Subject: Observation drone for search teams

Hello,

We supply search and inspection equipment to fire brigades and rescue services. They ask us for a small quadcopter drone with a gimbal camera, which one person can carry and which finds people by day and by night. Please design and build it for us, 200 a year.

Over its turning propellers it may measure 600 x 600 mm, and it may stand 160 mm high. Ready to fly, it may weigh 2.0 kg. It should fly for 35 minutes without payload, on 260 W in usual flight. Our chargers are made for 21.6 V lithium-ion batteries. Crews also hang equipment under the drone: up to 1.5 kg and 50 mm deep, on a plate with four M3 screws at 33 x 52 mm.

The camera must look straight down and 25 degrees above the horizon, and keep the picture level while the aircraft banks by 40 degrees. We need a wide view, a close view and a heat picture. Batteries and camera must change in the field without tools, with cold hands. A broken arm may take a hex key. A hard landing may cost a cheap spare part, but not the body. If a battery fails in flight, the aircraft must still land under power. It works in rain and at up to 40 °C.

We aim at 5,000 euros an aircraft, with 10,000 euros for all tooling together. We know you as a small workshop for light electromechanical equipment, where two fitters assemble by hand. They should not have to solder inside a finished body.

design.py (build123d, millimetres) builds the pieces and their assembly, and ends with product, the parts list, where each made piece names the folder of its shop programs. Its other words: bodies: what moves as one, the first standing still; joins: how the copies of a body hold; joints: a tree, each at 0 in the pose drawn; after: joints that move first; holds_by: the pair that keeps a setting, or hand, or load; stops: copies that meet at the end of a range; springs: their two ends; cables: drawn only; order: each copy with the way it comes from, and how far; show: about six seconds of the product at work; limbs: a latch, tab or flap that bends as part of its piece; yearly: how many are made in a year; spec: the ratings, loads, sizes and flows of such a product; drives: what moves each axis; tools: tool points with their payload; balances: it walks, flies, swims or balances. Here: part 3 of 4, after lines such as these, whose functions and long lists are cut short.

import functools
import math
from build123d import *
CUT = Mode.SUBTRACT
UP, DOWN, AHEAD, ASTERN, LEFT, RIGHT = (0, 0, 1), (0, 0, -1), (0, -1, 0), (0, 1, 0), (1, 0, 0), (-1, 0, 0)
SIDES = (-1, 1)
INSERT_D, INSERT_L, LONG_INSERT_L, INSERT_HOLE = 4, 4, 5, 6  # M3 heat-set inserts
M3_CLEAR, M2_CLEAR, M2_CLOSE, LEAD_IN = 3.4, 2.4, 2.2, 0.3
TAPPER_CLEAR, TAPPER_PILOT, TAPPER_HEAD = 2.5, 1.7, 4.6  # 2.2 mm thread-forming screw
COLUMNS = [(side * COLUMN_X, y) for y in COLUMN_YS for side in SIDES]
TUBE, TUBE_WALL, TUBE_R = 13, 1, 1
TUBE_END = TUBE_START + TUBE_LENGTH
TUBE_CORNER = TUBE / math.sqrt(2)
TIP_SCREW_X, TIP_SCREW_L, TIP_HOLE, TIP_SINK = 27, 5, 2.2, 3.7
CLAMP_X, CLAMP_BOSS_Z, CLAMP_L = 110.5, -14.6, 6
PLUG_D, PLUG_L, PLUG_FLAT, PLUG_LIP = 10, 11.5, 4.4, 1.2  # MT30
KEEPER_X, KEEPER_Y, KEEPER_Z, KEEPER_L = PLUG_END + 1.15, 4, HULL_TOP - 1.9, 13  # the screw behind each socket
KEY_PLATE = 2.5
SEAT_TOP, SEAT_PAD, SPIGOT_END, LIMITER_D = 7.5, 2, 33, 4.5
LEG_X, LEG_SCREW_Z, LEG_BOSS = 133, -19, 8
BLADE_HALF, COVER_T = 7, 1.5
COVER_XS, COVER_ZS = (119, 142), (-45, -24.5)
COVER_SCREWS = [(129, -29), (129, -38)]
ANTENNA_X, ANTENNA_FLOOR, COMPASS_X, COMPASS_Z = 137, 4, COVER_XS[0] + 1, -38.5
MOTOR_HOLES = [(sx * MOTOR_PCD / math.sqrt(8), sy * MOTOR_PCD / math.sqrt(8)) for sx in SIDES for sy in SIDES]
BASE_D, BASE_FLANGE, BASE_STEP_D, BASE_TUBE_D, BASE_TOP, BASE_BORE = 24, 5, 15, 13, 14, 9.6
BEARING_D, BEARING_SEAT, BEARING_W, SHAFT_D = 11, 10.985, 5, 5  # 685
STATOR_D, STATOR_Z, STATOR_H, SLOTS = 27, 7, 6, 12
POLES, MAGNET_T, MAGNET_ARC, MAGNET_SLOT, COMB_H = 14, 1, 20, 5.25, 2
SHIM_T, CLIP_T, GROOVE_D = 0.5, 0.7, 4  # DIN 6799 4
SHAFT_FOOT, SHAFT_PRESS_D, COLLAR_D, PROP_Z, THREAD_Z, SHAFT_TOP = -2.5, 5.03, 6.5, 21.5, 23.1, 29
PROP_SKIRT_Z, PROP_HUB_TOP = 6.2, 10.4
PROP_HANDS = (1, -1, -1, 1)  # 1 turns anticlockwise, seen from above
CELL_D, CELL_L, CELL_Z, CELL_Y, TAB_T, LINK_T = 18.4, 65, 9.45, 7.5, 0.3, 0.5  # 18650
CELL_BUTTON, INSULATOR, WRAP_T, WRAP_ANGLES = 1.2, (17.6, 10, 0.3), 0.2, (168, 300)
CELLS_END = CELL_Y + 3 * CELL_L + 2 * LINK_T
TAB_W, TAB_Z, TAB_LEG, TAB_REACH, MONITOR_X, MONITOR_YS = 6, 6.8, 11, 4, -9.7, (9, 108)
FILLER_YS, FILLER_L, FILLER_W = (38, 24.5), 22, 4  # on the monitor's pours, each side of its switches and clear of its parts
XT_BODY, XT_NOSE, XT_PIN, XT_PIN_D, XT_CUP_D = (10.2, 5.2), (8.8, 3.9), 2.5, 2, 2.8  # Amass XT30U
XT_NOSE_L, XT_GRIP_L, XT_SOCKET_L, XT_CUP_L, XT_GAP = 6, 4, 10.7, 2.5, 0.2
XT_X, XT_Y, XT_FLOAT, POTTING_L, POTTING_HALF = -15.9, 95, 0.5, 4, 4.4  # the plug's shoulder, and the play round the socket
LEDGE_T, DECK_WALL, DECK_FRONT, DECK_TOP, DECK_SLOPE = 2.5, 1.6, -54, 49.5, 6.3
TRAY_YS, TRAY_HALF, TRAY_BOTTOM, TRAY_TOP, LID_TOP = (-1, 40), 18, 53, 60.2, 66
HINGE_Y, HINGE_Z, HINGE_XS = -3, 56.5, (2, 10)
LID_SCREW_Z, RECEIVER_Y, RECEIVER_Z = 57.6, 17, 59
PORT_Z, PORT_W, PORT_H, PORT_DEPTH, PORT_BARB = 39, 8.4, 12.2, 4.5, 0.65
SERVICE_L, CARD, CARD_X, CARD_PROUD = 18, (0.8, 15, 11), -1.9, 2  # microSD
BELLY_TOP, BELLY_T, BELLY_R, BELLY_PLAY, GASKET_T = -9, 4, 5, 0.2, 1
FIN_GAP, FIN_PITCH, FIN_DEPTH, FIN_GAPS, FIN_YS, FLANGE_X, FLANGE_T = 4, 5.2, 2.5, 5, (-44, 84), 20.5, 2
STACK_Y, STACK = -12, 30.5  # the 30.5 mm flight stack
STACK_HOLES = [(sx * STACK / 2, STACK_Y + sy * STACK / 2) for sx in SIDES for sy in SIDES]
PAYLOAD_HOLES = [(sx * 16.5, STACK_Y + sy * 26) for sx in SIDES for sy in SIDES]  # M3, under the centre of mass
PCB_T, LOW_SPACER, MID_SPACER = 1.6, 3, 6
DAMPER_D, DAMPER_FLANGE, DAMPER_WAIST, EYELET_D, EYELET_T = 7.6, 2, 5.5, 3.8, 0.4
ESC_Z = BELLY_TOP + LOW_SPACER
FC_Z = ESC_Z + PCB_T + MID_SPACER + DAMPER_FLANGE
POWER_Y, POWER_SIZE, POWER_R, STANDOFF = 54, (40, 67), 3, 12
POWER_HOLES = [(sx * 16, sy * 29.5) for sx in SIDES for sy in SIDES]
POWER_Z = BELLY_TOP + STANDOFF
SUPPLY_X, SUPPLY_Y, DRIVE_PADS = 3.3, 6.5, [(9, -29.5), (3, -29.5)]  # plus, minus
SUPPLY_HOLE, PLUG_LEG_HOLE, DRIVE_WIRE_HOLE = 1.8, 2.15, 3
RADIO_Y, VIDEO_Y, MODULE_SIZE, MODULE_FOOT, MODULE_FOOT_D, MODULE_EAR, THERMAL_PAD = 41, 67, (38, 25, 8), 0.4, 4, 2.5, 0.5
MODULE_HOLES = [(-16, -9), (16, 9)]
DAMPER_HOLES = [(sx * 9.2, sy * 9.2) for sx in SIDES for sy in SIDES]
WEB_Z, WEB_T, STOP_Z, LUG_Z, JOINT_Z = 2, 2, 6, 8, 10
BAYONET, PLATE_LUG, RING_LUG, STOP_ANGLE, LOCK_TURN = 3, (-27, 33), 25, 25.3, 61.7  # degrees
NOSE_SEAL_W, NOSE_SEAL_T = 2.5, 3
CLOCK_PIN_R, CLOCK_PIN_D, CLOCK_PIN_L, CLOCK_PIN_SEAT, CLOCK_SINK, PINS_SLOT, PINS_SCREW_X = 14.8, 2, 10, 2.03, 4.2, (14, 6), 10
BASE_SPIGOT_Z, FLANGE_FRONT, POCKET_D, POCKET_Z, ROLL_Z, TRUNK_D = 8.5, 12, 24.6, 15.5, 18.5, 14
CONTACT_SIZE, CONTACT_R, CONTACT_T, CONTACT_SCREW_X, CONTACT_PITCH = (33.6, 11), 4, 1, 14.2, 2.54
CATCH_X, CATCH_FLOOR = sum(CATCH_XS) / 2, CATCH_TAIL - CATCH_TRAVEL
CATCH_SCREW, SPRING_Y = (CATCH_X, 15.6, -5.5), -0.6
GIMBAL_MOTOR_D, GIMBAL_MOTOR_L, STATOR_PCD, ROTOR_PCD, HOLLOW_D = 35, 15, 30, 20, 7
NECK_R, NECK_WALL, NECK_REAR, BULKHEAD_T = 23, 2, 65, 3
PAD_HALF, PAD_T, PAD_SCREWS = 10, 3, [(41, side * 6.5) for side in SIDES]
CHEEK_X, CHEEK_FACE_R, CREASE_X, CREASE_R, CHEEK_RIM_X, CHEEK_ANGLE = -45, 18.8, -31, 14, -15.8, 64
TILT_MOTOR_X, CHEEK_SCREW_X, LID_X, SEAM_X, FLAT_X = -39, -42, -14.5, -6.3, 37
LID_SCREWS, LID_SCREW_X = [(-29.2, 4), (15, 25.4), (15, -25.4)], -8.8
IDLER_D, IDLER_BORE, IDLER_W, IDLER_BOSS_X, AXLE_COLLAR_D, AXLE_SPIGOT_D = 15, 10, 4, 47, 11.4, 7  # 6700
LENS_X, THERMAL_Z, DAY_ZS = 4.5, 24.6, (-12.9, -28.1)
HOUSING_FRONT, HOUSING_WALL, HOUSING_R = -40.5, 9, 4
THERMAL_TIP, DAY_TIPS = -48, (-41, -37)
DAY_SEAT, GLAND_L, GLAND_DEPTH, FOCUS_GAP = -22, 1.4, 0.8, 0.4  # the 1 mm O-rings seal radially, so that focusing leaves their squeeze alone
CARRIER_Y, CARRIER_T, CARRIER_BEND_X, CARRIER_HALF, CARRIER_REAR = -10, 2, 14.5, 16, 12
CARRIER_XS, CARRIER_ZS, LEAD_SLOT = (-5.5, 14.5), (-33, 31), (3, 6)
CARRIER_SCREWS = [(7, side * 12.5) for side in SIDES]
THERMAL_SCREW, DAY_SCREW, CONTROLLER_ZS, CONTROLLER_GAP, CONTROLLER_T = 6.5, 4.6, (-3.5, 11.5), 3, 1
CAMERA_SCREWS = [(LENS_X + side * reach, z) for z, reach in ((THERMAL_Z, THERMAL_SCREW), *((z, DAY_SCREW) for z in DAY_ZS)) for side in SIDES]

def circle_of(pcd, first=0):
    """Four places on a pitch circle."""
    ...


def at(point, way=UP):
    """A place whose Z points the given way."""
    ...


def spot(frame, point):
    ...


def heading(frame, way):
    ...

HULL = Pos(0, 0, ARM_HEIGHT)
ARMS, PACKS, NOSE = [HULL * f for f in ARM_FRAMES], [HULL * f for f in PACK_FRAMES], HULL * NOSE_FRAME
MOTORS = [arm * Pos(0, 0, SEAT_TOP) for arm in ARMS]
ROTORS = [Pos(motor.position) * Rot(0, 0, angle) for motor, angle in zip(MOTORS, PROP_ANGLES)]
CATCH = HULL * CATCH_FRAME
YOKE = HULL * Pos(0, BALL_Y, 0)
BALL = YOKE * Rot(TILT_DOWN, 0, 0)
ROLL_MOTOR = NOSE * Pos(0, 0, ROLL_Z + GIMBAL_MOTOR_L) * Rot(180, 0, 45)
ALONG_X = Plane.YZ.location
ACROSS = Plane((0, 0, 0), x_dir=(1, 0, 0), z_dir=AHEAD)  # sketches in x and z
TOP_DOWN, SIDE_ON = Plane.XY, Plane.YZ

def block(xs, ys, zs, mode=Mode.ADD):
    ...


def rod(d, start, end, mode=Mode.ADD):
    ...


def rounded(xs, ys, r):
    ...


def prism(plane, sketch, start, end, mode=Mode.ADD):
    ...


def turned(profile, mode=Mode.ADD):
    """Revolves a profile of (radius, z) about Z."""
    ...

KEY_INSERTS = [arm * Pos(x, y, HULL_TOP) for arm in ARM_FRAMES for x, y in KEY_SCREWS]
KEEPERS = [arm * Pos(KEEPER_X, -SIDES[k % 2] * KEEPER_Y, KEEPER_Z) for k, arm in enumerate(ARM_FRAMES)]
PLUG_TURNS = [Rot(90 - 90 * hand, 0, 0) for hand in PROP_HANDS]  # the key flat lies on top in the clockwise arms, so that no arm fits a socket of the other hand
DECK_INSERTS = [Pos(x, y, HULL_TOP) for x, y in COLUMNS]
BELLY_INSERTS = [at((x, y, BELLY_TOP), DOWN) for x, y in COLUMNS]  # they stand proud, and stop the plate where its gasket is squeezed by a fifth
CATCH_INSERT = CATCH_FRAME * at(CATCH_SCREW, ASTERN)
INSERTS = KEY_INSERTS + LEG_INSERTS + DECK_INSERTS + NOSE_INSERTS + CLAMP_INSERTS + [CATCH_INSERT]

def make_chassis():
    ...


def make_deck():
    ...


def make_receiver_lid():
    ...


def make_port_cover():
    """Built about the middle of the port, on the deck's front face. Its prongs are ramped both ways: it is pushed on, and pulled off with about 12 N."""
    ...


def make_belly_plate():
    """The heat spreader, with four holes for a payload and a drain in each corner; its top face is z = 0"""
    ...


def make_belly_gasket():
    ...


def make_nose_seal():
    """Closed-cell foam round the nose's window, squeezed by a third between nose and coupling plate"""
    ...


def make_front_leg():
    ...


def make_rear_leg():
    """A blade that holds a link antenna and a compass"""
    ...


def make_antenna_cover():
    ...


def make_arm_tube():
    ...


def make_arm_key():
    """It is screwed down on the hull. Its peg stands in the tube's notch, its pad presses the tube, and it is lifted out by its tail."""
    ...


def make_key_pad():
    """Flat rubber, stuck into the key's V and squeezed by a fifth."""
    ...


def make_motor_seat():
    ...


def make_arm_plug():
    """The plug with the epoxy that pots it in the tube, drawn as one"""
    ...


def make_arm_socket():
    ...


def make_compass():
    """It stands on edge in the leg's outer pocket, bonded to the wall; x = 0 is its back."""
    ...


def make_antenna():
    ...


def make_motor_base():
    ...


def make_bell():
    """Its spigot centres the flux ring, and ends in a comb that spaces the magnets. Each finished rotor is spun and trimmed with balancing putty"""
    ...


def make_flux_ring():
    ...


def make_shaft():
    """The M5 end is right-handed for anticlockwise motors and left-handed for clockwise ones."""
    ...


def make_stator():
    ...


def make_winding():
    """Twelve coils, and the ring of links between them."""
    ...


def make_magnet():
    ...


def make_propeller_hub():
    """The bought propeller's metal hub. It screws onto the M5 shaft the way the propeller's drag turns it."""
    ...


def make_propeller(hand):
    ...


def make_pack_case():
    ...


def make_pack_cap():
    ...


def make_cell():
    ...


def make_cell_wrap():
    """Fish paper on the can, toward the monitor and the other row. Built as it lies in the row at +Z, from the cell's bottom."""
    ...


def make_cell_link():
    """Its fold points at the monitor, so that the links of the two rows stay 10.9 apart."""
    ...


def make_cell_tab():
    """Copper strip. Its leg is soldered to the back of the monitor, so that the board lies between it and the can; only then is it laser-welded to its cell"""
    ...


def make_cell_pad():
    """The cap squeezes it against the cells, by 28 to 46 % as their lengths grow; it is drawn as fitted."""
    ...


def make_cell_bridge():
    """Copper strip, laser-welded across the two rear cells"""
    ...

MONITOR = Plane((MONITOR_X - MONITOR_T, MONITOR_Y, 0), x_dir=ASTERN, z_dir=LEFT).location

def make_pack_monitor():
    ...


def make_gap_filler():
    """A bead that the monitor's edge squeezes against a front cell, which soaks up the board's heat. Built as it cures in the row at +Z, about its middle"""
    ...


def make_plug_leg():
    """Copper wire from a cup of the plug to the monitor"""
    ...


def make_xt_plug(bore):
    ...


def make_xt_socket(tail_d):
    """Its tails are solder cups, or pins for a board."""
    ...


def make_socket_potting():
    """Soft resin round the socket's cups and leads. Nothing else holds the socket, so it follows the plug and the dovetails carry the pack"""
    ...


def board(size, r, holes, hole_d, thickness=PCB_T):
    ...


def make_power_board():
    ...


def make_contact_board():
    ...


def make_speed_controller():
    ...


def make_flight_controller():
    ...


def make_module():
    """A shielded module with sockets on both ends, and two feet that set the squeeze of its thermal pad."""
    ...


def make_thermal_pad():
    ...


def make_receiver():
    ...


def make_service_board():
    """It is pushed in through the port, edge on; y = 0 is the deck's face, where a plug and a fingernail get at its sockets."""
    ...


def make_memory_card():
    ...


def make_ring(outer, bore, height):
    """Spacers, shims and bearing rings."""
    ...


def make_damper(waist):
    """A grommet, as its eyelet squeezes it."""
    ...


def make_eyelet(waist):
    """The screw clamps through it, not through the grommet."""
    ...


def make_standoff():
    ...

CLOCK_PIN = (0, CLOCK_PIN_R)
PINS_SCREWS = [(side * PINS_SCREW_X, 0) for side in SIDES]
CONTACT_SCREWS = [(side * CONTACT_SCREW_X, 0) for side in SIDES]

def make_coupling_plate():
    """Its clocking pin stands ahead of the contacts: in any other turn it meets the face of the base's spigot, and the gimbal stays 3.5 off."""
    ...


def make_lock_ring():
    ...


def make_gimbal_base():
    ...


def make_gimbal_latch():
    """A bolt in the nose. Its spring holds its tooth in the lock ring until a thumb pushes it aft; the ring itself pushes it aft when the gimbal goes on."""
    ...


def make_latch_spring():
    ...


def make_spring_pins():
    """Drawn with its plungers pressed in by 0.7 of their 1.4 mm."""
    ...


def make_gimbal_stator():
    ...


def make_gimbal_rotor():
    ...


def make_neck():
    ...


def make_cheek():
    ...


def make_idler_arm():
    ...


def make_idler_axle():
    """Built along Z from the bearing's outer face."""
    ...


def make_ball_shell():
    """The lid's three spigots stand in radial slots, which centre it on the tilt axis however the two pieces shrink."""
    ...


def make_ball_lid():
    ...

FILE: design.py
def carrier_face():
    with BuildSketch() as face:
        add(rounded(CARRIER_XS, CARRIER_ZS, 2))
        with Locations(*CAMERA_SCREWS):
            Circle(M2_CLOSE / 2, mode=CUT)
        with Locations(*[(LENS_X, z) for z in (THERMAL_Z, *DAY_ZS)]):
            SlotOverall(LEAD_SLOT[1], LEAD_SLOT[0], rotation=90, mode=CUT)
    return face.sketch


def make_camera_carrier():
    with BuildPart() as carrier:
        face, back = CARRIER_Y, CARRIER_Y + CARRIER_T
        inner, outer = CARRIER_BEND_X + CARRIER_T, CARRIER_BEND_X + 2 * CARRIER_T
        with BuildSketch() as flange:
            Polygon((CARRIER_BEND_X - 1, face), (outer, face), (outer, CARRIER_REAR), (inner, CARRIER_REAR), (inner, back), (CARRIER_BEND_X - 1, back), align=None)
            fillet(flange.vertices().sort_by_distance((outer, face, 0))[0], 2 * CARRIER_T)
            fillet(flange.vertices().sort_by_distance((inner, back, 0))[0], CARRIER_T)
        extrude(amount=CARRIER_HALF, both=True)
        prism(ACROSS, carrier_face(), -back, -face)
        for z in CONTROLLER_ZS:
            rod(2, (LENS_X, face, z), (LENS_X, back, z), CUT)
        for y, z in CARRIER_SCREWS:
            rod(TAPPER_CLEAR, (inner, y, z), (outer, y, z), CUT)
    return carrier.part


# Cameras, built along Z from the carrier's face

def make_thermal_core():
    with BuildPart() as core:
        prism(TOP_DOWN, rounded((-10.5, 10.5), (-10.5, 10.5), 1.5), 0, 21)
        rod(13, (0, 0, 13), (0, 0, 21), CUT)
        for side in SIDES:
            rod(2, (side * THERMAL_SCREW, 0, 0), (side * THERMAL_SCREW, 0, 4), CUT)
    return core.part


def make_day_camera():
    with BuildPart() as camera:
        prism(TOP_DOWN, rounded((-7, 7), (-6.6, 6.6), 2), 0, 1.2)
        prism(TOP_DOWN, rounded((-6.4, 6.4), (-5, 5), 2), 1.2, 4.4)
        rod(9.4, (0, 0, 4.4), (0, 0, 9.6))
        rod(8, (0, 0, 4.4), (0, 0, 9.6), CUT)
        for side in SIDES:
            rod(2, (side * DAY_SCREW, 0, 0), (side * DAY_SCREW, 0, 3.9), CUT)
    return camera.part


THERMAL_FRONT, DAY_FRONTS = CARRIER_Y - THERMAL_TIP, [CARRIER_Y - tip for tip in DAY_TIPS]
THERMAL_GLASS, DAY_GLASS = (10.4, 2.2), (7, 1.6)  # diameter, depth behind the barrel's front


def make_thermal_barrel():
    with BuildPart() as barrel:
        face, tip = CARRIER_Y - HOUSING_FRONT + FOCUS_GAP, THERMAL_FRONT
        turned([(4.5, 15), (6.5, 15), (6.5, face), (8.8, face), (8.8, face + 1), (8, face + 1.4), (8, tip - 0.4), (7.6, tip), (6.8, tip), (6.4, tip - 1), (5.8, tip - 1),
                (THERMAL_GLASS[0] / 2, tip - 2), (THERMAL_GLASS[0] / 2, tip - THERMAL_GLASS[1] - 2), (4.5, tip - THERMAL_GLASS[1] - 2)])
    return barrel.part


def make_day_barrel(tip):
    with BuildPart() as barrel:
        seat = CARRIER_Y - DAY_SEAT + GLAND_L + FOCUS_GAP
        turned([(2.8, 5), (4, 5), (4, seat), (6, seat), (6, tip - 0.4), (5.6, tip), (5, tip), (4.8, tip - 0.8), (4.1, tip - 0.8),
                (3.2, tip - 1.1), (3.2, tip - 1.4), (DAY_GLASS[0] / 2, tip - DAY_GLASS[1]), (DAY_GLASS[0] / 2, tip - DAY_GLASS[1] - 2), (2.8, tip - DAY_GLASS[1] - 2)])
    return barrel.part


def make_glass(d, depth):
    """A front element; z = 0 is the barrel's front."""
    with BuildPart() as glass:
        with BuildSketch(Plane.XZ):
            with BuildLine():
                Polyline((d / 2, -depth), (d / 2, -depth - 2), (0, -depth - 2), (0, 1 - depth))
                TangentArc((0, 1 - depth), (d / 2, -depth), tangent=(1, 0))
            make_face()
        revolve(axis=Axis.Z)
    return glass.part


def make_gimbal_controller():
    """Built along Z, away from the carrier, about the middle of its two screws."""
    half = (CONTROLLER_ZS[1] - CONTROLLER_ZS[0]) / 2
    with BuildPart() as controller:
        board((19, 26), 2, [(0, -half), (0, half)], M2_CLOSE, CONTROLLER_T)
        block((-3.5, 3.5), (-3.5, 3.5), (CONTROLLER_T, 2))
        for x, y in ((6.5, -4), (6.5, 4)):
            block((x - 2, x + 2), (y - 2, y + 2), (CONTROLLER_T, 1.9))
        block((-9.5, -5.5), (-5, 5), (CONTROLLER_T, 4))
        for x, y in ((5.5, 11), (5.5, -11), (-5.5, 11)):
            block((x - 2.5, x + 2.5), (y - 2, y + 2), (CONTROLLER_T, 3.4))
    return controller.part


# Standard parts

def make_cap_screw(d, length):
    """ISO 4762."""
    with BuildPart() as screw:
        r = {2: 1.9, 3: 2.75}[d]
        turned([(0, -length), (0.38 * d, -length), (d / 2, 0.12 * d - length), (d / 2, 0), (r, 0), (r, 0.9 * d), (r - 0.1 * d, d), (0, d)])
        hex_socket({2: 1.5, 3: 2.5}[d], d, 0.55 * d)
    return screw.part


def make_button_screw(length):
    """ISO 7380, M3."""
    with BuildPart() as screw:
        turned([(0, -length), (1.15, -length), (1.5, 0.35 - length), (1.5, 0), (2.85, 0), (2.85, 0.3), (2.3, 1.05), (1.3, 1.65), (0, 1.65)])
        hex_socket(2, 1.65, 1.05)
    return screw.part


def make_countersunk_screw(d, head_d, length):
    with BuildPart() as screw:
        turned([(0, -length), (0.38 * d, -length), (d / 2, 0.12 * d - length), (d / 2, (d - head_d) / 2), (head_d / 2, 0), (0, 0)])
        hex_socket(0.65 * d, 0, 0.4 * d)
    return screw.part


def hex_socket(across, top, depth):
    with BuildSketch() as socket:
        RegularPolygon(across / 2, 6, major_radius=False)
    prism(TOP_DOWN, socket.sketch, top - depth, top, CUT)


def make_tapper(length):
    """Pan-head thread-forming screw, 2.2 mm."""
    with BuildPart() as screw:
        turned([(0, -length), (0.2, -length), (1.1, 1.75 - length), (1.1, 0), (2.1, 0), (2.1, 1.05), (1.4, 1.8), (0, 1.8)])
        with Locations((0, 0, 1.8)):
            for angle in (0, 90):
                Box(2, 0.5, 1.8, rotation=(0, 0, angle), mode=CUT)
    return screw.part


def make_insert(length):
    with BuildPart() as insert:
        turned([(1.5, 0), (INSERT_D / 2, 0), (INSERT_D / 2, -length), (1.5, -length)])
    return insert.part


def make_set_screw(length):
    """ISO 4026, M3."""
    with BuildPart() as screw:
        turned([(0, -length), (1, -length), (1.5, 0.5 - length), (1.5, 0), (0, 0)])
        hex_socket(1.5, 0, 2)
    return screw.part


def make_dowel(length):
    """ISO 2338, 2 mm."""
    with BuildPart() as dowel:
        turned([(0, 0), (0.8, 0), (1, 0.2), (1, length - 0.2), (0.8, length), (0, length)])
    return dowel.part


def make_clip():
    with BuildPart() as clip:
        with BuildSketch():
            Circle(4.5)
            Circle(GROOVE_D / 2, mode=CUT)
            Polygon((0, -1.7), (0, 1.7), (2, 1.7), (5, 2.6), (5, -2.6), (2, -1.7), align=None, mode=CUT)
        extrude(amount=CLIP_T)
    return clip.part


def make_o_ring(bore):
    with BuildPart() as ring:
        Torus(bore / 2 + 0.5, 0.5)
    return ring.part

CELL_PLACES = [at((0, CELL_Y + k * (CELL_L + LINK_T) + (side > 0) * CELL_L, side * CELL_Z), (0, -side, 0)) for side in SIDES for k in range(3)]
WRAP_PLACES = [Pos(place.position) * Rot(90 - 90 * SIDES[k // 3], 0, 0) for k, place in enumerate(CELL_PLACES)]
LINK_PLACES = [Pos(0, CELL_Y + k * (CELL_L + LINK_T) - LINK_T, side * CELL_Z) for side in SIDES for k in (1, 2)]
PACK_PLUG = Plane((XT_X, XT_Y, 0), x_dir=UP, z_dir=AHEAD).location
CAMERAS = [BALL * Pos(LENS_X, CARRIER_Y, z) * Rot(90, 0, 0) for z in (THERMAL_Z, *DAY_ZS)]
CONTROLLER = BALL * Pos(LENS_X, CARRIER_Y + CARRIER_T + CONTROLLER_GAP, sum(CONTROLLER_ZS) / 2) * Rot(-90, 0, 0)
TILT_STATOR = YOKE * Pos(TILT_MOTOR_X, 0, 0) * ALONG_X * Rot(0, 0, CHEEK_ANGLE)
TILT_ROTOR = BALL * Pos(TILT_MOTOR_X, 0, 0) * ALONG_X
IDLER = Pos(FLAT_X - IDLER_W, 0, 0) * ALONG_X
MODULES = [HULL * Pos(0, y, BELLY_TOP) for y in (RADIO_Y, VIDEO_Y)]
POWER = HULL * Pos(0, POWER_Y, POWER_Z)
SUPPLIES = [POWER * Pos(side * SUPPLY_X, SUPPLY_Y, PCB_T + XT_SOCKET_L + XT_GAP) * Rot(0, 0, -90) for side in SIDES]

if __name__ == "__main__":
    insert, magnet, shaft, cell, module = make_insert(INSERT_L), make_magnet(), make_shaft(), make_cell(), make_module()
    m2x3, m2x5, m2x6, m3x20 = (make_cap_screw(*size) for size in ((2, 3), (2, 5), (2, 6), (3, 20)))
    button6, button8, button10 = (make_button_screw(length) for length in (6, 8, 10))
    tapper6, tapper9 = make_tapper(6.5), make_tapper(9.5)
    assembly = Compound(children=[
        HULL * make_chassis(),  # Chassis-1
        *[HULL * place * insert for place in INSERTS],  # Insert
        *[HULL * place * make_insert(LONG_INSERT_L) for place in BELLY_INSERTS],  # Belly insert
        HULL * make_deck(),  # Deck-1
        *[HULL * place * Pos(0, 0, LEDGE_T) * button6 for place in DECK_INSERTS],  # Deck screw
        HULL * make_receiver_lid(),  # Receiver lid-1
        HULL * at((-HINGE_XS[1], HINGE_Y, HINGE_Z), LEFT) * make_dowel(20),  # Lid pin-1
        HULL * at((0, TRAY_YS[1], LID_SCREW_Z), ASTERN) * make_tapper(8),  # Lid screw-1
        HULL * Pos(0, RECEIVER_Y, RECEIVER_Z) * make_receiver(),  # Satellite receiver-1
        HULL * Pos(0, DECK_FRONT, PORT_Z) * make_port_cover(),  # Port cover-1
        HULL * Pos(0, DECK_FRONT, PORT_Z) * make_service_board(),  # Service board-1
        HULL * Pos(CARD_X, DECK_FRONT - CARD_PROUD, PORT_Z) * make_memory_card(),  # Memory card-1
        *[pack * PACK_PLUG * make_xt_socket(XT_CUP_D) for pack in PACKS],  # Pack socket
        *[pack * make_socket_potting() for pack in PACKS],  # Socket potting
        *[place * make_xt_plug(XT_PIN_D) for place in SUPPLIES],  # Supply plug
        *[place * make_xt_socket(SUPPLY_HOLE - 0.2) for place in SUPPLIES],  # Supply socket
        HULL * Pos(0, 0, BELLY_TOP) * make_belly_plate(),  # Belly plate-1
        HULL * Pos(0, 0, BELLY_TOP) * make_belly_gasket(),  # Belly gasket-1
        *[HULL * at((x, y, BELLY_TOP - FLANGE_T), DOWN) * button8 for x, y in COLUMNS],  # Belly screw
        *[HULL * at((x, y, BELLY_TOP - BELLY_T), DOWN) * make_set_screw(BELLY_T) for x, y in PAYLOAD_HOLES],  # Blanking screw
        *[HULL * Pos(x, y, BELLY_TOP) * make_ring(5, 3.2, LOW_SPACER) for x, y in STACK_HOLES],  # Low spacer
        HULL * Pos(0, STACK_Y, ESC_Z) * make_speed_controller(),  # Speed controller-1
        *[HULL * Pos(x, y, ESC_Z + PCB_T) * make_ring(5, 3.2, MID_SPACER) for x, y in STACK_HOLES],  # Mid spacer
        *[HULL * Pos(x, y, FC_Z - DAMPER_FLANGE) * make_damper(PCB_T) for x, y in STACK_HOLES],  # Stack grommet
        HULL * Pos(0, STACK_Y, FC_Z) * make_flight_controller(),  # Flight controller-1
        *[HULL * Pos(x, y, FC_Z - DAMPER_FLANGE) * make_eyelet(PCB_T) for x, y in STACK_HOLES],  # Stack eyelet
        *[HULL * Pos(x, y, FC_Z + PCB_T + DAMPER_FLANGE + EYELET_T) * m3x20 for x, y in STACK_HOLES],  # Stack screw
        *[place * make_thermal_pad() for place in MODULES],  # Thermal pad
        MODULES[0] * Pos(0, 0, MODULE_FOOT) * module,  # Radio-1
        MODULES[1] * Pos(0, 0, MODULE_FOOT) * module,  # Video processor-1
        *[place * Pos(x, y, MODULE_FOOT + MODULE_EAR) * m2x6 for place in MODULES for x, y in MODULE_HOLES],  # Module screw
        *[POWER * Pos(x, y, -STANDOFF) * make_standoff() for x, y in POWER_HOLES],  # Standoff
        POWER * make_power_board(),  # Power board-1
        *[POWER * Pos(x, y, PCB_T) * button6 for x, y in POWER_HOLES],  # Power board screw
        *[arm * make_front_leg() for arm in ARMS[:2]],  # Front leg
        *[arm * make_rear_leg() for arm in ARMS[2:]],  # Rear leg
        *[arm * at((LEG_X, -LEG_BOSS, LEG_SCREW_Z), AHEAD) * button8 for arm in ARMS],  # Leg screw
        *[arm * Pos(ANTENNA_X, ANTENNA_FLOOR, sum(COVER_ZS) / 2) * make_antenna() for arm in ARMS[2:]],  # Antenna
        *[arm * Pos(COMPASS_X, -0.7, COMPASS_Z) * make_compass() for arm in ARMS[2:]],  # Compass
        *[arm * make_antenna_cover() for arm in ARMS[2:]],  # Antenna cover
        *[arm * at((x, -BLADE_HALF, z), AHEAD) * tapper6 for arm in ARMS[2:] for x, z in COVER_SCREWS],  # Antenna cover screw
        *[arm * Rot(45, 0, 0) * make_arm_tube() for arm in ARMS],  # Arm tube
        *[arm * Pos(TUBE_END, 0, 0) * turn * make_arm_plug() for arm, turn in zip(ARMS, PLUG_TURNS)],  # Arm plug
        *[arm * Pos(TUBE_END + PLUG_LIP, 0, 0) * turn * make_arm_socket() for arm, turn in zip(ARMS, PLUG_TURNS)],  # Arm socket
        *[HULL * place * make_tapper(KEEPER_L) for place in KEEPERS],  # Socket screw
        *[arm * at((CLAMP_X, 0, -TUBE_CORNER + TUBE_R * (math.sqrt(2) - 1) - CLAMP_L), DOWN) * make_set_screw(CLAMP_L) for arm in ARMS],  # Arm clamp screw
        *[arm * make_arm_key() for arm in ARMS],  # Arm key
        *[arm * make_key_pad() for arm in ARMS],  # Key pad
        *[HULL * place * Pos(0, 0, KEY_PLATE) * button6 for place in KEY_INSERTS],  # Key screw
        *[arm * make_motor_seat() for arm in ARMS],  # Motor seat
        *[arm * Rot(45, 0, 0) * Pos(TIP_SCREW_X, 0, TUBE / 2) * make_countersunk_screw(2, TIP_SINK, TIP_SCREW_L) for arm in ARMS],  # Tip screw
        *[motor * make_motor_base() for motor in MOTORS],  # Motor base
        *[motor * Pos(x, y, -SEAT_PAD) * make_ring(LIMITER_D, 3.2, SEAT_PAD) for motor in MOTORS for x, y in MOTOR_HOLES],  # Motor sleeve
        *[motor * at((x, y, -SEAT_PAD), DOWN) * button6 for motor in MOTORS for x, y in MOTOR_HOLES],  # Motor screw
        *[motor * Pos(0, 0, STATOR_Z) * make_stator() for motor in MOTORS],  # Stator
        *[motor * Pos(0, 0, STATOR_Z) * make_winding() for motor in MOTORS],  # Winding
        *[motor * Pos(0, 0, z) * make_ring(BEARING_D, 7, BEARING_W) for motor in MOTORS for z in (0, BASE_TOP - BEARING_W)],  # Motor bearing outer
        *[motor * Pos(0, 0, z) * make_ring(6.9, SHAFT_D, BEARING_W) for motor in MOTORS for z in (0, BASE_TOP - BEARING_W)],  # Motor bearing inner
        *[rotor * shaft for rotor, hand in zip(ROTORS, PROP_HANDS) if hand > 0],  # Right-hand shaft
        *[rotor * shaft for rotor, hand in zip(ROTORS, PROP_HANDS) if hand < 0],  # Left-hand shaft
        *[rotor * Pos(0, 0, z) * make_ring(6.8, 5.1, SHIM_T) for rotor in ROTORS for z in (-SHIM_T, BASE_TOP)],  # Shim
        *[rotor * Pos(0, 0, -SHIM_T - CLIP_T) * make_clip() for rotor in ROTORS],  # Shaft clip
        *[rotor * make_bell() for rotor in ROTORS],  # Bell
        *[rotor * make_flux_ring() for rotor in ROTORS],  # Flux ring
        *[rotor * Rot(0, 0, 360 * k / POLES) * magnet for rotor in ROTORS for k in range(POLES)],  # Magnet
        *[rotor * Pos(0, 0, PROP_Z) * make_propeller_hub() for rotor, hand in zip(ROTORS, PROP_HANDS) if hand > 0],  # Right-hand hub
        *[rotor * Pos(0, 0, PROP_Z) * make_propeller_hub() for rotor, hand in zip(ROTORS, PROP_HANDS) if hand < 0],  # Left-hand hub
        *[rotor * Pos(0, 0, PROP_Z) * make_propeller(1) for rotor, hand in zip(ROTORS, PROP_HANDS) if hand > 0],  # Anticlockwise propeller
        *[rotor * Pos(0, 0, PROP_Z) * make_propeller(-1) for rotor, hand in zip(ROTORS, PROP_HANDS) if hand < 0],  # Clockwise propeller
        *[pack * make_pack_case() for pack in PACKS],  # Pack case
        *[pack * make_pack_cap() for pack in PACKS],  # Pack cap
        *[pack * place * cell for pack in PACKS for place in CELL_PLACES],  # Cell
        *[pack * place * Pos(0, 0, CELL_L - CELL_BUTTON) * make_ring(*INSULATOR) for pack in PACKS for place in CELL_PLACES],  # Cell insulator
        *[pack * place * make_cell_wrap() for pack in PACKS for place in WRAP_PLACES],  # Cell wrap
        *[pack * Pos(0, CELLS_END + TAB_T, 0) * Rot(-90, 0, 0) * make_cell_pad() for pack in PACKS],  # Cell pad
        *[pack * place * make_cell_link() for pack in PACKS for place in LINK_PLACES],  # Cell link
        *[pack * Pos(0, CELL_Y - TAB_T, side * TAB_Z) * make_cell_tab() for pack in PACKS for side in SIDES],  # Cell tab
        *[pack * Pos(0, CELLS_END, 0) * Rot(-90, 0, 0) * make_cell_bridge() for pack in PACKS],  # Cell bridge
        *[pack * MONITOR * make_pack_monitor() for pack in PACKS],  # Pack monitor
        *[pack * Pos(0, y, 0) * Rot(turn, 0, 0) * make_gap_filler() for pack in PACKS for y, turn in zip(FILLER_YS, (180, 0))],  # Thermal gap filler
        *[pack * PACK_PLUG * make_xt_plug(XT_PIN_D + 0.1) for pack in PACKS],  # Pack plug
        *[pack * Pos(0, 0, side * XT_PIN) * make_plug_leg() for pack in PACKS for side in SIDES],  # Plug leg
        NOSE * Pos(0, 0, (WEB_Z - NOSE_SEAL_T) / 2) * make_nose_seal(),  # Nose seal-1
        *[NOSE * Pos(x, y) * make_damper(WEB_T) for x, y in DAMPER_HOLES],  # Gimbal damper
        *[NOSE * Pos(x, y) * make_eyelet(WEB_T) for x, y in DAMPER_HOLES],  # Damper eyelet
        *[NOSE * Pos(x, y, WEB_T + 2 * DAMPER_FLANGE + EYELET_T) * button10 for x, y in DAMPER_HOLES],  # Damper screw
        NOSE * make_coupling_plate(),  # Coupling plate-1
        NOSE * Pos(*CLOCK_PIN, WEB_Z) * make_dowel(CLOCK_PIN_L),  # Clocking pin-1
        NOSE * make_spring_pins(),  # Spring pins-1
        *[NOSE * Pos(x, y, WEB_Z + WEB_T + 1) * m2x3 for x, y in PINS_SCREWS],  # Spring pins screw
        NOSE * make_gimbal_base(),  # Gimbal base-1
        NOSE * Pos(0, 0, BASE_SPIGOT_Z - CONTACT_T) * make_contact_board(),  # Contact board-1
        *[NOSE * at((x, y, BASE_SPIGOT_Z - CONTACT_T), DOWN) * m2x5 for x, y in CONTACT_SCREWS],  # Contact board screw
        NOSE * Pos(0, 0, ROLL_Z) * make_ring(HOLLOW_D, 2.4, 3),  # Roll cable sleeve-1
        BALL * Pos(TILT_MOTOR_X + GIMBAL_MOTOR_L, 0, 0) * ALONG_X * make_ring(9, 5, 3),  # Tilt cable sleeve-1
        NOSE * make_lock_ring(),  # Lock ring-1
        CATCH * make_gimbal_latch(),  # Gimbal latch-1
        CATCH * Pos(CATCH_X, SPRING_Y, CATCH_FLOOR) * make_latch_spring(),  # Latch spring-1
        HULL * CATCH_INSERT * make_button_screw(12),  # Latch screw-1
        *[place * make_gimbal_stator() for place in (ROLL_MOTOR, TILT_STATOR)],  # Gimbal stator
        *[place * make_gimbal_rotor() for place in (ROLL_MOTOR, TILT_ROTOR)],  # Gimbal rotor
        *[place * Pos(x, y, GIMBAL_MOTOR_L + 3) * m2x6 for place in (ROLL_MOTOR, TILT_ROTOR) for x, y in circle_of(ROTOR_PCD)],  # Rotor screw
        *[place * at((x, y, -grip), DOWN) * m2x6 for place, grip in ((ROLL_MOTOR, BULKHEAD_T), (TILT_STATOR, TILT_MOTOR_X - CHEEK_SCREW_X)) for x, y in circle_of(STATOR_PCD)],  # Stator screw
        YOKE * make_neck(),  # Neck-1
        YOKE * make_cheek(),  # Cheek-1
        YOKE * make_idler_arm(),  # Idler arm-1
        *[YOKE * at((side * (NECK_R + PAD_T), y, z), (side, 0, 0)) * tapper9 for side in SIDES for y, z in PAD_SCREWS],  # Yoke screw
        YOKE * Pos(FLAT_X, 0, 0) * ALONG_X * make_idler_axle(),  # Idler axle-1
        YOKE * at((IDLER_BOSS_X, 0, 0), LEFT) * make_countersunk_screw(3, 6.7, 12),  # Axle screw-1
        YOKE * IDLER * make_ring(11.6, IDLER_BORE, IDLER_W),  # Idler bearing inner-1
        BALL * IDLER * make_ring(IDLER_D, 11.7, IDLER_W),  # Idler bearing outer-1
        BALL * make_ball_shell(),  # Ball shell-1
        BALL * make_ball_lid(),  # Ball lid-1
        *[BALL * at((LID_SCREW_X, y, z), RIGHT) * tapper9 for y, z in LID_SCREWS],  # Ball screw
        BALL * make_camera_carrier(),  # Camera carrier-1
        *[BALL * at((CARRIER_BEND_X + CARRIER_T, y, z), RIGHT) * tapper6 for y, z in CARRIER_SCREWS],  # Carrier screw
        CAMERAS[0] * make_thermal_core(),  # Thermal core-1
        *[place * make_day_camera() for place in CAMERAS[1:]],  # Daylight camera
        *[BALL * at((x, CARRIER_Y + CARRIER_T, z), ASTERN) * m2x5 for x, z in CAMERA_SCREWS],  # Camera screw
        CAMERAS[0] * make_thermal_barrel(),  # Thermal lens barrel-1
        CAMERAS[0] * Pos(0, 0, THERMAL_FRONT) * make_glass(*THERMAL_GLASS),  # Thermal lens glass-1
        CAMERAS[0] * Pos(0, 0, CARRIER_Y - HOUSING_FRONT - GLAND_L / 2) * make_o_ring(13),  # Thermal lens seal-1
        CAMERAS[1] * make_day_barrel(DAY_FRONTS[0]),  # Narrow lens barrel-1
        CAMERAS[1] * Pos(0, 0, DAY_FRONTS[0]) * make_glass(*DAY_GLASS),  # Narrow lens glass-1
        CAMERAS[2] * make_day_barrel(DAY_FRONTS[1]),  # Wide lens barrel-1
        CAMERAS[2] * Pos(0, 0, DAY_FRONTS[1]) * make_glass(*DAY_GLASS),  # Wide lens glass-1
        *[place * Pos(0, 0, CARRIER_Y - DAY_SEAT + GLAND_L / 2) * make_o_ring(8) for place in CAMERAS[1:]],  # Daylight lens seal
        *[BALL * at((LENS_X, CARRIER_Y + CARRIER_T, z), ASTERN) * make_ring(4, 2.2, CONTROLLER_GAP) for z in CONTROLLER_ZS],  # Controller spacer
        CONTROLLER * make_gimbal_controller(),  # Gimbal controller-1
        *[BALL * at((LENS_X, CARRIER_Y + CARRIER_T + CONTROLLER_GAP + CONTROLLER_T, z), ASTERN) * m2x6 for z in CONTROLLER_ZS],  # Controller screw
    ])


def copies(name, *numbers):
    return [f"{name}-{n}" for n in numbers]


def nth(name, k, count=1):
    """The copies of a piece that belong to arm or pack k, which has count of them."""
    return copies(name, *range(k * count + 1, (k + 1) * count + 1))


def made(folder, material, finish, **more):
    return {"folder": folder, "material": material, "finish": finish, **more}


def printed(folder, finish="#9b9a98 plastic"):
    return made(folder, "PA12", finish)


def bought(name, material, finish, grams, **more):
    return {"bought": name, "material": material, "finish": finish, "grams": grams, **more}


def thread(male, d, pitch, start, end):
    return {"male": male, "d": d, "pitch": pitch, "from": list(start), "to": list(end)}


def tapped_m2(places, z0, z1):
    return [thread(False, 2, 0.4, (x, y, z0), (x, y, z1)) for x, y in places]


def put(names, way=None, travel=40, frame=HULL):
    step = {"put": [names] if isinstance(names, str) else names}
    return {**step, "from": heading(frame, way), "travel": travel} if way else step


def cable(d, colour, *corners):
    """A lead through corners (body, frame, point), rounded to 3.2 diameters."""
    bodies, points = [c[0] for c in corners], [Vector(spot(c[1], c[2])) for c in corners]
    ways = [(b - a).normalized() for a, b in zip(points, points[1:])]
    through = [(bodies[0], points[0], ways[0])]
    for body, point, before, after in zip(bodies[1:], points[1:], ways, ways[1:]):
        run = 3.2 * d * math.tan(math.radians(before.get_angle(after)) / 2)
        through += [(body, point - before * run, before), (body, point + after * run, after)] if run > 0.3 else [(body, point, after)]
    through.append((bodies[-1], points[-1], ways[-1]))
    return {"d": d, "finish": f"{colour} rubber", "through": [[body, [round(v, 2) for v in point], [round(v, 3) for v in way]] for body, point, way in through]}


def via(frame, *points, body="frame"):
    return [(body, frame, point) for point in points]


ROTOR_NAMES = ("front right rotor", "front left rotor", "rear right rotor", "rear left rotor")
SHAFTS = ("Right-hand shaft-1", "Left-hand shaft-1", "Left-hand shaft-2", "Right-hand shaft-2")
HUBS = tuple(shaft.replace("shaft", "hub") for shaft in SHAFTS)
PROPELLERS = ("Anticlockwise propeller-1", "Clockwise propeller-1", "Clockwise propeller-2", "Anticlockwise propeller-2")
LEGS = copies("Front leg", 1, 2) + copies("Rear leg", 1, 2)
PACK_NAMES = ("right pack", "left pack")
PACK_PIECES = {"Pack case": 1, "Pack cap": 1, "Cell": 6, "Cell insulator": 6, "Cell wrap": 6, "Cell link": 4, "Cell tab": 2, "Cell bridge": 1, "Cell pad": 1, "Pack monitor": 1, "Thermal gap filler": 2, "Pack plug": 1, "Plug leg": 2}
LENSES = ("Thermal", "Narrow", "Wide")
ANODISED, BLACK, PCB_GREEN, NYLON_WHITE = "#26282a anodised", "#1e1f21 plastic", "#1f5a36 plastic", "#e4e5e7 plastic"
STATOR_NAME = "wound stator 2706, 12 slots, 750 rpm/V, 22 V 16 A"
PROPELLER_NAMES = {hand: f"self-tightening propeller 9 x 4.5, glass-filled nylon on a {hand.lower()}-hand M5 hub, 12,000 rpm" for hand in ("Right", "Left")}
GIMBAL_MOTOR_NAME = "hollow-shaft gimbal motor 2804, 12 V 1.2 A, with two bearings and magnetic encoder"
LENS_NAMES = {"Thermal": "germanium lens 9 mm f/1.0, M13 x 0.5", "Narrow": "board lens 16 mm, M8 x 0.5", "Wide": "board lens 4 mm, M8 x 0.5"}

PIECES = {
    "Chassis": printed("chassis", "#8e8d8b plastic"), "Deck": printed("deck"), "Receiver lid": printed("receiver_lid"), "Port cover": printed("port_cover"),
    "Front leg": printed("front_leg", "#7c7b79 plastic"), "Rear leg": printed("rear_leg", "#7c7b79 plastic"), "Antenna cover": printed("antenna_cover", "#7c7b79 plastic"),
    "Arm key": printed("arm_key"), "Motor seat": printed("motor_seat", "#606060 plastic"),
    "Pack case": printed("pack_case", "#a3a2a1 plastic"), "Pack cap": printed("pack_cap", "#a3a2a1 plastic"),
    "Gimbal latch": printed("gimbal_latch"), "Neck": printed("neck"), "Cheek": printed("cheek"), "Idler arm": printed("idler_arm"),
    "Ball shell": printed("ball_shell"), "Ball lid": printed("ball_lid"),
    "Arm tube": made("arm_tube", "phenolic laminate", "#505255 plastic"),
    "Belly plate": made("belly_plate", "aluminium 6061-T6", ANODISED),
    "Belly gasket": made("belly_gasket", "silicone", "black rubber"),
    "Motor base": made("motor_base", "aluminium 6061-T6", ANODISED),
    "Bell": made("bell", "aluminium 6061-T6", ANODISED),
    "Flux ring": made("flux_ring", "free-cutting steel 11SMnPb30", "#26282a paint"),
    "Right-hand shaft": made("right_hand_shaft", "stainless steel 303", "stainless steel", threads=[thread(True, 5, 0.8, (0, 0, SHAFT_TOP), (0, 0, THREAD_Z))]),
    "Left-hand shaft": made("left_hand_shaft", "stainless steel 303", "stainless steel", threads=[thread(True, 5, 0.8, (0, 0, SHAFT_TOP), (0, 0, THREAD_Z))]),
    **{f"{hand}-hand hub": bought(name, "aluminium 6061-T6", "aluminium", 1.2, threads=[thread(False, 5, 0.8, (0, 0, 0), (0, 0, PROP_HUB_TOP))])
       for hand, name in PROPELLER_NAMES.items()},  # left-hand threads are cut so, but listed without their hand
    "Anticlockwise propeller": bought(PROPELLER_NAMES["Right"], "PA6-GF30", NYLON_WHITE, 10.5),
    "Clockwise propeller": bought(PROPELLER_NAMES["Left"], "PA6-GF30", NYLON_WHITE, 10.5),
    "Cell tab": made("cell_tab", "copper", "copper"), "Cell bridge": made("cell_bridge", "copper", "copper"), "Plug leg": made("plug_leg", "copper", "copper"),
    "Nose seal": made("nose_seal", "foam", "black rubber"),
    "Latch spring": made("latch_spring", "stainless steel 304", "stainless steel"),
    "Coupling plate": made("coupling_plate", "aluminium 6061-T6", ANODISED),
    "Lock ring": made("lock_ring", "aluminium 6061-T6", ANODISED),
    "Gimbal base": made("gimbal_base", "aluminium 6061-T6", "aluminium"),
    "Idler axle": made("idler_axle", "aluminium 6061-T6", "aluminium"),
    "Camera carrier": made("camera_carrier", "aluminium 5052-H32", "aluminium"),
    "Power board": made("power_board", "FR4", PCB_GREEN), "Contact board": made("contact_board", "FR4", PCB_GREEN), "Pack monitor": made("pack_monitor", "FR4", PCB_GREEN),
    "Stator": bought(STATOR_NAME, "electrical steel M270-35A", "dark grey paint", 10.4), "Winding": bought(STATOR_NAME, "copper", "#b5281e paint", 7),
    "Magnet": bought("arc magnet N48SH 7 x 5.1 x 1", "neodymium", "nickel", 0.27),
    "Motor bearing outer": {"bought": "BEARING 685"}, "Motor bearing inner": {"bought": "BEARING 685"},
    "Shim": bought("shim 5.1 x 6.8 x 0.5", "brass C260", "brass", 0.07), "Shaft clip": {"bought": "DIN6799 4"},
    "Motor sleeve": bought("knurled heat-set compression limiter 3.2 x 4.5 x 2", "brass C260", "brass", 0.13),
    "Arm plug": bought("MT30 plug, 3 poles 15 A, 30 A peak", "PA6", "yellow plastic", 2), "Arm socket": bought("MT30 socket, 3 poles 15 A, 30 A peak", "PA6", "yellow plastic", 1.6),
    "Arm clamp screw": bought("set screw M3 x 6 with nylon tip", "stainless steel 304", "stainless steel", 0.22, threads=[thread(True, 3, 0.5, (0, 0, 0), (0, 0, 0.5 - CLAMP_L))]),
    **{name: bought("XT30U-F plug, 30 A", "PA6", "yellow plastic", 0.9) for name in ("Pack plug", "Supply plug")},
    "Pack socket": bought("XT30U-M socket, 30 A", "PA6", "yellow plastic", 0.9), "Supply socket": bought("XT30UPB-M socket, 30 A", "PA6", "yellow plastic", 0.9),
    "Socket potting": bought("polyurethane potting resin, 50 Shore A", "rubber", "black rubber", 0.2),
    "Cell": bought("lithium-ion cell 18650 (Ampace JP30), 3.6 V 3 Ah 36 A", "steel DC01", "#5b6f8f plastic", 48),
    "Cell wrap": bought("self-adhesive fish paper 64 x 21 x 0.2", "card", "#5c7a5a paint", 0.3), "Cell pad": bought("self-adhesive polyurethane foam pad 28 x 10 x 5", "foam", "black rubber", 0.3),
    "Thermal gap filler": bought("cure-in-place thermal pad, self-bonding two-part silicone, 2 W/mK, 200 C", "silicone", "#7f9fc0 rubber", 0.3),
    "Cell insulator": bought("self-adhesive fish-paper ring for 18650 cells", "card", "#5c7a5a paint", 0.05),
    "Cell link": bought("folded nickel series tab 8 x 0.2 for 18650 cells", "nickel", "nickel", 0.4),
    "Speed controller": bought("4-in-1 speed controller, 6S 4 x 45 A, with heat spreader", "FR4", BLACK, 19),
    "Flight controller": bought("flight controller 5 V 1.5 W with inertial sensors and barometer", "FR4", "#24479a plastic", 10),
    "Radio": bought("5.8 GHz data-link radio module 9 to 36 V, 5 W", "aluminium 6061-T6", "aluminium", 18),
    "Video processor": bought("video encoder module 5 V 3 W", "aluminium 6061-T6", "aluminium", 16),
    "Thermal pad": bought("thermal pad 38 x 25 x 0.5", "silicone", "#7f9fc0 plastic", 1.2),
    "Satellite receiver": bought("GNSS receiver with patch antenna, 5 V 0.2 W", "FR4", "#c9b79c plastic", 8),
    "Compass": bought("three-axis magnetometer board, coated, 5 V 0.01 W", "FR4", PCB_GREEN, 0.5), "Memory card": bought("microSD card", "PC", BLACK, 0.25),
    "Service board": bought("microSD and USB-C breakout board", "FR4", PCB_GREEN, 2),
    "Antenna": bought("5.8 GHz flexible antenna, self-adhesive", "FR4", BLACK, 0.6),
    "Low spacer": bought("spacer 3.2 x 5 x 3", "aluminium 6061-T6", "aluminium", 0.1), "Mid spacer": bought("spacer 3.2 x 5 x 6", "aluminium 6061-T6", "aluminium", 0.2),
    "Controller spacer": bought("spacer 2.2 x 4 x 3", "aluminium 6061-T6", "aluminium", 0.1),
    "Stack grommet": bought("M3 damping grommet for 1.6 mm boards", "silicone", "#3b7fd0 rubber", 0.2),
    "Gimbal damper": bought("M3 damping grommet for 2 mm plate", "silicone", "black rubber", 0.2),
    "Stack eyelet": bought("grommet eyelet 3.1 x 3.8 x 6", "brass C260", "brass", 0.3), "Damper eyelet": bought("grommet eyelet 3.1 x 3.8 x 6.4", "brass C260", "brass", 0.3),
    "Key pad": bought("self-adhesive neoprene pad 8 x 8 x 2, 60 Shore A", "rubber CR", "black rubber", 0.2),
    "Roll cable sleeve": bought("slit neoprene strain-relief sleeve 2.4 x 7 x 3", "rubber CR", "black rubber", 0.2), "Tilt cable sleeve": bought("slit neoprene strain-relief sleeve 5 x 9 x 3", "rubber CR", "black rubber", 0.2),
    "Standoff": bought("male-female standoff M3 x 12", "aluminium 6061-T6", "aluminium", 0.7,
                       threads=[thread(True, 3, 0.5, (0, 0, 0), (0, 0, -BELLY_T)), thread(False, 3, 0.5, (0, 0, STANDOFF), (0, 0, STANDOFF - 7))]),
    "Spring pins": bought("spring-pin connector, 2 x 5 at 2.54 mm, 2 A and 1.2 N a pin", "PBT-GF30", BLACK, 1.2),
    "Gimbal stator": bought(GIMBAL_MOTOR_NAME, "aluminium 6061-T6", ANODISED, 25, threads=tapped_m2(circle_of(STATOR_PCD), 0, 3.8)),
    "Gimbal rotor": bought(GIMBAL_MOTOR_NAME, "aluminium 6061-T6", ANODISED, 17, threads=tapped_m2(circle_of(ROTOR_PCD), GIMBAL_MOTOR_L, GIMBAL_MOTOR_L - 3.6)),
    "Idler bearing inner": bought("ball bearing 6700, 10 x 15 x 4", "bearing steel 100Cr6", "steel", 0.7),
    "Idler bearing outer": bought("ball bearing 6700, 10 x 15 x 4", "bearing steel 100Cr6", "steel", 1.2),
    "Gimbal controller": bought("two-axis gimbal controller 12 V with inertial sensor and video serialiser", "FR4", PCB_GREEN, 5),

    "Thermal core": bought("thermal camera core 21 x 21, 5 V 0.6 W", "aluminium 6061-T6", ANODISED, 12,
                           threads=[*tapped_m2([(side * THERMAL_SCREW, 0) for side in SIDES], 0, 4), thread(False, 13, 0.5, (0, 0, 21), (0, 0, 13))]),
    "Daylight camera": bought("5 MP camera module with M8 holder, 5 V 0.5 W", "PC", BLACK, 2.5,
                              threads=[*tapped_m2([(side * DAY_SCREW, 0) for side in SIDES], 0, 3.9), thread(False, 8, 0.5, (0, 0, 9.6), (0, 0, 4.4))]),
    "Thermal lens barrel": bought(LENS_NAMES["Thermal"], "aluminium 6061-T6", "aluminium", 5.5, threads=[thread(True, 13, 0.5, (0, 0, 15), (0, 0, 23))]),
    "Thermal lens glass": bought(LENS_NAMES["Thermal"], "glass", "#5f7f6a paint", 1.2),
    **{f"{name} lens barrel": bought(LENS_NAMES[name], "aluminium 6061-T6", ANODISED, 3.5, threads=[thread(True, 8, 0.5, (0, 0, 5), (0, 0, 11))]) for name in LENSES[1:]},
    **{f"{name} lens glass": bought(LENS_NAMES[name], "glass", "#8a6a74 paint", 0.4) for name in LENSES[1:]},
    "Thermal lens seal": {"bought": "ORING 13x1"}, "Daylight lens seal": {"bought": "ORING 8x1"},
    "Insert": {"bought": "INSERT M3x4"}, "Belly insert": {"bought": "INSERT M3x5"}, "Lid pin": {"bought": "ISO2338 2x20"}, "Clocking pin": {"bought": "ISO2338 2x10"},
    "Tip screw": bought("countersunk thread-forming screw 2 x 5", "stainless steel 304", "stainless steel", 0.12, threads=[thread(True, 2, -0.6, (0, 0, -1), (0, 0, -TIP_SCREW_L))]),
    **{name: {"bought": size} for size, names in {
        "ISO7380 M3x6": ("Deck screw", "Key screw", "Power board screw", "Motor screw"), "ISO7380 M3x8": ("Belly screw", "Leg screw"), "ISO7380 M3x10": ("Damper screw",),
        "ISO7380 M3x12": ("Latch screw",), "ISO4026 M3x4": ("Blanking screw",),
        "ISO4762 M3x20": ("Stack screw",), "ISO10642 M3x12": ("Axle screw",),
        "ISO4762 M2x3": ("Spring pins screw",), "ISO4762 M2x5": ("Contact board screw", "Camera screw"),
        "ISO4762 M2x6": ("Module screw", "Rotor screw", "Stator screw", "Controller screw"),
        "TAPPING 2.2x6.5": ("Antenna cover screw", "Carrier screw"), "TAPPING 2.2x8": ("Lid screw",), "TAPPING 2.2x9.5": ("Yoke screw", "Ball screw"),
        "TAPPING 2.2x13": ("Socket screw",)}.items() for name in names},
}


def arm_joins(k):
    n = k + 1
    return [[f"Stator-{n}", f"Motor base-{n}", "glue"], [SHAFTS[k], f"Bell-{n}", "press"], [f"Flux ring-{n}", f"Bell-{n}", "glue"],
            *[[ring, f"Motor base-{n}", "press"] for ring in nth("Motor bearing outer", k, 2)],
            *[[ring, SHAFTS[k], "press"] for ring in nth("Motor bearing inner", k, 2)],  # a push fit by hand, so that the rotor comes out
            [f"Key pad-{n}", f"Arm key-{n}", "glue"],
            *[[magnet, f"Flux ring-{n}", "glue"] for magnet in nth("Magnet", k, POLES)],
            [f"Shaft clip-{n}", SHAFTS[k], "snap"],
            *[[sleeve, f"Motor seat-{n}", "press"] for sleeve in nth("Motor sleeve", k, 4)],  # their knurl is not drawn
            [f"Motor seat-{n}", f"Arm tube-{n}", "glue"], [f"Arm plug-{n}", f"Arm tube-{n}", "glue"]]


def pack_joins(k):
    cells, links, tabs = nth("Cell", k, 6), nth("Cell link", k, 4), nth("Cell tab", k, 2)
    case, cap, monitor, plug, bridge, potting = (f"{name}-{k + 1}" for name in ("Pack case", "Pack cap", "Pack monitor", "Pack plug", "Cell bridge", "Socket potting"))
    return [*[[link, cells[j + j // 2 + end], "weld"] for j, link in enumerate(links) for end in (0, 1)],
            *[[tab, cells[3 * j], "weld"] for j, tab in enumerate(tabs)], *[[bridge, cells[j], "weld"] for j in (2, 5)],
            *[[tab, monitor, "solder"] for tab in tabs], *[[leg, end, "solder"] for leg in nth("Plug leg", k, 2) for end in (plug, monitor)],
            [plug, case, "glue"], [cap, case, "glue"], [f"Cell pad-{k + 1}", cap, "glue"],
            *[[bead, side, "glue"] for bead, wrap in zip(nth("Thermal gap filler", k, 2), nth("Cell wrap", k, 6)[::3]) for side in (monitor, wrap)],
            *[[paper, cell, "glue"] for name in ("Cell insulator", "Cell wrap") for paper, cell in zip(nth(name, k, 6), cells)],
            *[[cell, cap if j % 3 == 2 else case, "glue"] for j, cell in enumerate(cells)],
            [f"Pack socket-{k + 1}", potting, "glue"], [potting, "Deck-1", "glue"],
            [f"Supply socket-{k + 1}", "Power board-1", "solder"], [f"Supply plug-{k + 1}", f"Supply socket-{k + 1}", "press"]]  # by its split pins


def arm_steps(k):
    """The shaft goes through the upper bearing while a tube backs its inner ring through the empty lower seat. The lower bearing follows, pushed on both rings,
    with the base held by its flange and the shaft's tip on the anvil, so that no force passes through the balls.
    The motor's leads are threaded through seat and tube before these are bonded. They are soldered to the plug outside the tube, which then takes their slack."""
    n, arm, rotor = k + 1, ARMS[k], ROTORS[k]
    outer, inner, shims = nth("Motor bearing outer", k, 2), nth("Motor bearing inner", k, 2), nth("Shim", k, 2)
    return [{"group": f"key {n}", "steps": [put(f"Arm key-{n}"), put(f"Key pad-{n}", DOWN, 15)]},
            {"group": f"rotor {n}", "steps": [put(f"Bell-{n}"), put(SHAFTS[k], UP), put(f"Flux ring-{n}", DOWN), put(nth("Magnet", k, POLES), DOWN), put(shims[1], DOWN)]},
            {"group": f"motor {n}", "steps": [put(f"Motor base-{n}"), put([outer[1], inner[1]], UP), put([f"Stator-{n}", f"Winding-{n}"], UP), put(f"@rotor {n}", UP),
                                              put([outer[0], inner[0]], DOWN), put(shims[0], DOWN), put(f"Shaft clip-{n}", RIGHT, 20, rotor)]},
            {"group": f"arm {n}", "steps": [put(f"Motor seat-{n}"), put(nth("Motor sleeve", k, 4), UP), put(f"@motor {n}", UP), put(nth("Motor screw", k, 4), DOWN),
                                            put(f"Arm tube-{n}", LEFT, 30, arm), put(f"Tip screw-{n}", (0, -1, 1), 20, arm), put(f"Arm plug-{n}", LEFT, 20, arm)]}]


def pack_steps(k):
    """Tabs, legs and plug are soldered to the monitor on the bench, away from the cells."""
    n, pack = k + 1, PACKS[k]
    cells, links = nth("Cell", k, 6), nth("Cell link", k, 4)
    capped = [{"group": f"capped {cell}", "steps": [put(cell), put(ring, UP, 10, pack * place), put(wrap, (-3, 0, -4), 15, pack * side)]}
              for cell, ring, wrap, place, side in zip(cells, nth("Cell insulator", k, 6), nth("Cell wrap", k, 6), CELL_PLACES, WRAP_PLACES)]
    rows = [[f"@capped {cell}" for cell in cells[row::3]] for row in range(3)]
    stick = [put(f"Cell bridge-{n}"), *[put(name, AHEAD, 20, pack) for name in rows[2] + links[1::2] + rows[1] + links[0::2] + rows[0]],
             {"put": nth("Thermal gap filler", k, 2), "in_place": "poured"}, put(f"@monitor {n}", RIGHT, 25, pack)]
    return [*capped, {"group": f"monitor {n}", "steps": [put(f"Pack monitor-{n}"), put(nth("Cell tab", k, 2), AHEAD, 20, pack), put(nth("Plug leg", k, 2), RIGHT, 15, pack), put(f"Pack plug-{n}", ASTERN, 30, pack)]},
            {"group": f"cells {n}", "steps": stick}, {"group": f"cap {n}", "steps": [put(f"Pack cap-{n}"), put(f"Cell pad-{n}", AHEAD, 125, pack)]},
            {"group": f"pack {n}", "steps": [put(f"Pack case-{n}"), put(f"@cells {n}", ASTERN, 130, pack), put(f"@cap {n}", ASTERN, 125, pack)]}]


def leg_steps(k):
    arm = ARMS[k]
    antenna = [put(names, AHEAD, 20, arm) for names in (f"Antenna-{k - 1}", f"Compass-{k - 1}", f"Antenna cover-{k - 1}", nth("Antenna cover screw", k - 2, 2))] if k > 1 else []
    return [put(LEGS[k], DOWN, 20), put(f"Leg screw-{k + 1}", AHEAD, 15, arm), *antenna]


def socket_steps(k):
    """The socket is laid in the deck's channel with its leads through the wall, pushed back under the rear lug, and potted."""
    return [{"put": [f"Pack socket-{k + 1}"], "path": [heading(PACKS[k], way) for way in ((0, -4, 0), (15, 0, 0))]}, {"put": [f"Socket potting-{k + 1}"], "in_place": "poured"}]


def inserts(places):
    return [f"Insert-{k + 1}" for k, place in enumerate(INSERTS) if any(place is p for p in places)]


# Nothing is soldered inside the hull. The arms' sockets are the ends of the speed controller's leads, soldered on the bench: they are pushed in from the bay
# while the belly plate hangs 30 below it on those leads. The legs' and the deck's leads are plugged in from above, with the deck held 40 up.
# The gimbal's harness starts at its controller. Its two free plugs, 5 x 2.8 end on, are drawn through tilt motor, cheek, neck and roll motor as each goes on, and end on the contact board.
ORDER = [
    *[step for k in range(4) for step in arm_steps(k)],
    *[step for k in range(2) for step in pack_steps(k)],
    {"group": "power", "steps": [put("Power board-1"), put(nth("Supply socket", 0, 2), UP)]},
    {"group": "electronics", "steps": [put("Belly plate-1"), put(nth("Blanking screw", 0, 4), DOWN), *[put(names, UP) for names in (
        "Belly gasket-1", nth("Low spacer", 0, 4), "Speed controller-1", nth("Mid spacer", 0, 4), nth("Stack grommet", 0, 4), "Flight controller-1", nth("Stack eyelet", 0, 4), nth("Stack screw", 0, 4),
        nth("Thermal pad", 0, 2), ["Radio-1", "Video processor-1"], nth("Module screw", 0, 4), nth("Standoff", 0, 4), "@power", nth("Power board screw", 0, 4))]]},
    {"group": "deck", "steps": [put("Deck-1"), *socket_steps(0), *socket_steps(1), put("Service board-1", AHEAD, 35), put("Memory card-1", AHEAD, 30), put("Port cover-1", AHEAD, 20),
                                put("Satellite receiver-1", UP), put("Receiver lid-1", UP), put("Lid pin-1", RIGHT), put("Lid screw-1", ASTERN, 12)]},
    {"group": "coupling", "steps": [put("Coupling plate-1"), put("Clocking pin-1", AHEAD), put(nth("Gimbal damper", 0, 4), AHEAD), put(nth("Damper eyelet", 0, 4), AHEAD),
                                    put("Spring pins-1", AHEAD), put(nth("Spring pins screw", 0, 2), AHEAD)]},
    {"group": "cameras", "steps": [put("Camera carrier-1"), put(["Thermal core-1", *nth("Daylight camera", 0, 2)], AHEAD, 30, BALL), *[put(names, ASTERN, 30, BALL) for names in (
        nth("Camera screw", 0, 6), nth("Controller spacer", 0, 2), "Gimbal controller-1", nth("Controller screw", 0, 2))]]},
    {"group": "tilt drive", "steps": [put("Ball lid-1"), put("Tilt cable sleeve-1", LEFT), put(["Gimbal stator-2", "Gimbal rotor-2"], RIGHT), put(nth("Rotor screw", 1, 4), LEFT)]},
    {"group": "ball", "steps": [put("Ball shell-1"), put(["Idler bearing inner-1", "Idler bearing outer-1"], LEFT), put("@cameras", RIGHT), put(nth("Carrier screw", 0, 2), RIGHT),
                                put(["Thermal lens seal-1", *nth("Daylight lens seal", 0, 2)], AHEAD, 30, BALL),
                                *[put([f"{name} lens barrel-1", f"{name} lens glass-1"], AHEAD, 40, BALL) for name in LENSES], put("@tilt drive", RIGHT), put(nth("Ball screw", 0, 3), RIGHT),
                                put("Cheek-1", RIGHT), put(nth("Stator screw", 1, 4), RIGHT)]},
    {"group": "idler", "steps": [put("Idler arm-1"), put("Idler axle-1", RIGHT, 15), put("Axle screw-1", LEFT)]},
    {"group": "gimbal", "steps": [put("Gimbal base-1"), put(["Gimbal stator-1", "Gimbal rotor-1"], AHEAD), put(nth("Rotor screw", 0, 4), ASTERN),
                                  {**put("Lock ring-1", AHEAD), "turn": {"at": spot(NOSE, (0, 0, 0)), "axis": AHEAD, "angle": -180 / BAYONET}},
                                  put("Neck-1", AHEAD), put(nth("Stator screw", 0, 4), AHEAD), put("@ball", AHEAD, 60), put(nth("Yoke screw", 0, 2), RIGHT), put("@idler", LEFT), put(nth("Yoke screw", 1, 2), LEFT),
                                  put("Roll cable sleeve-1", ASTERN), put("Contact board-1", ASTERN), put(nth("Contact board screw", 0, 2), ASTERN)]},
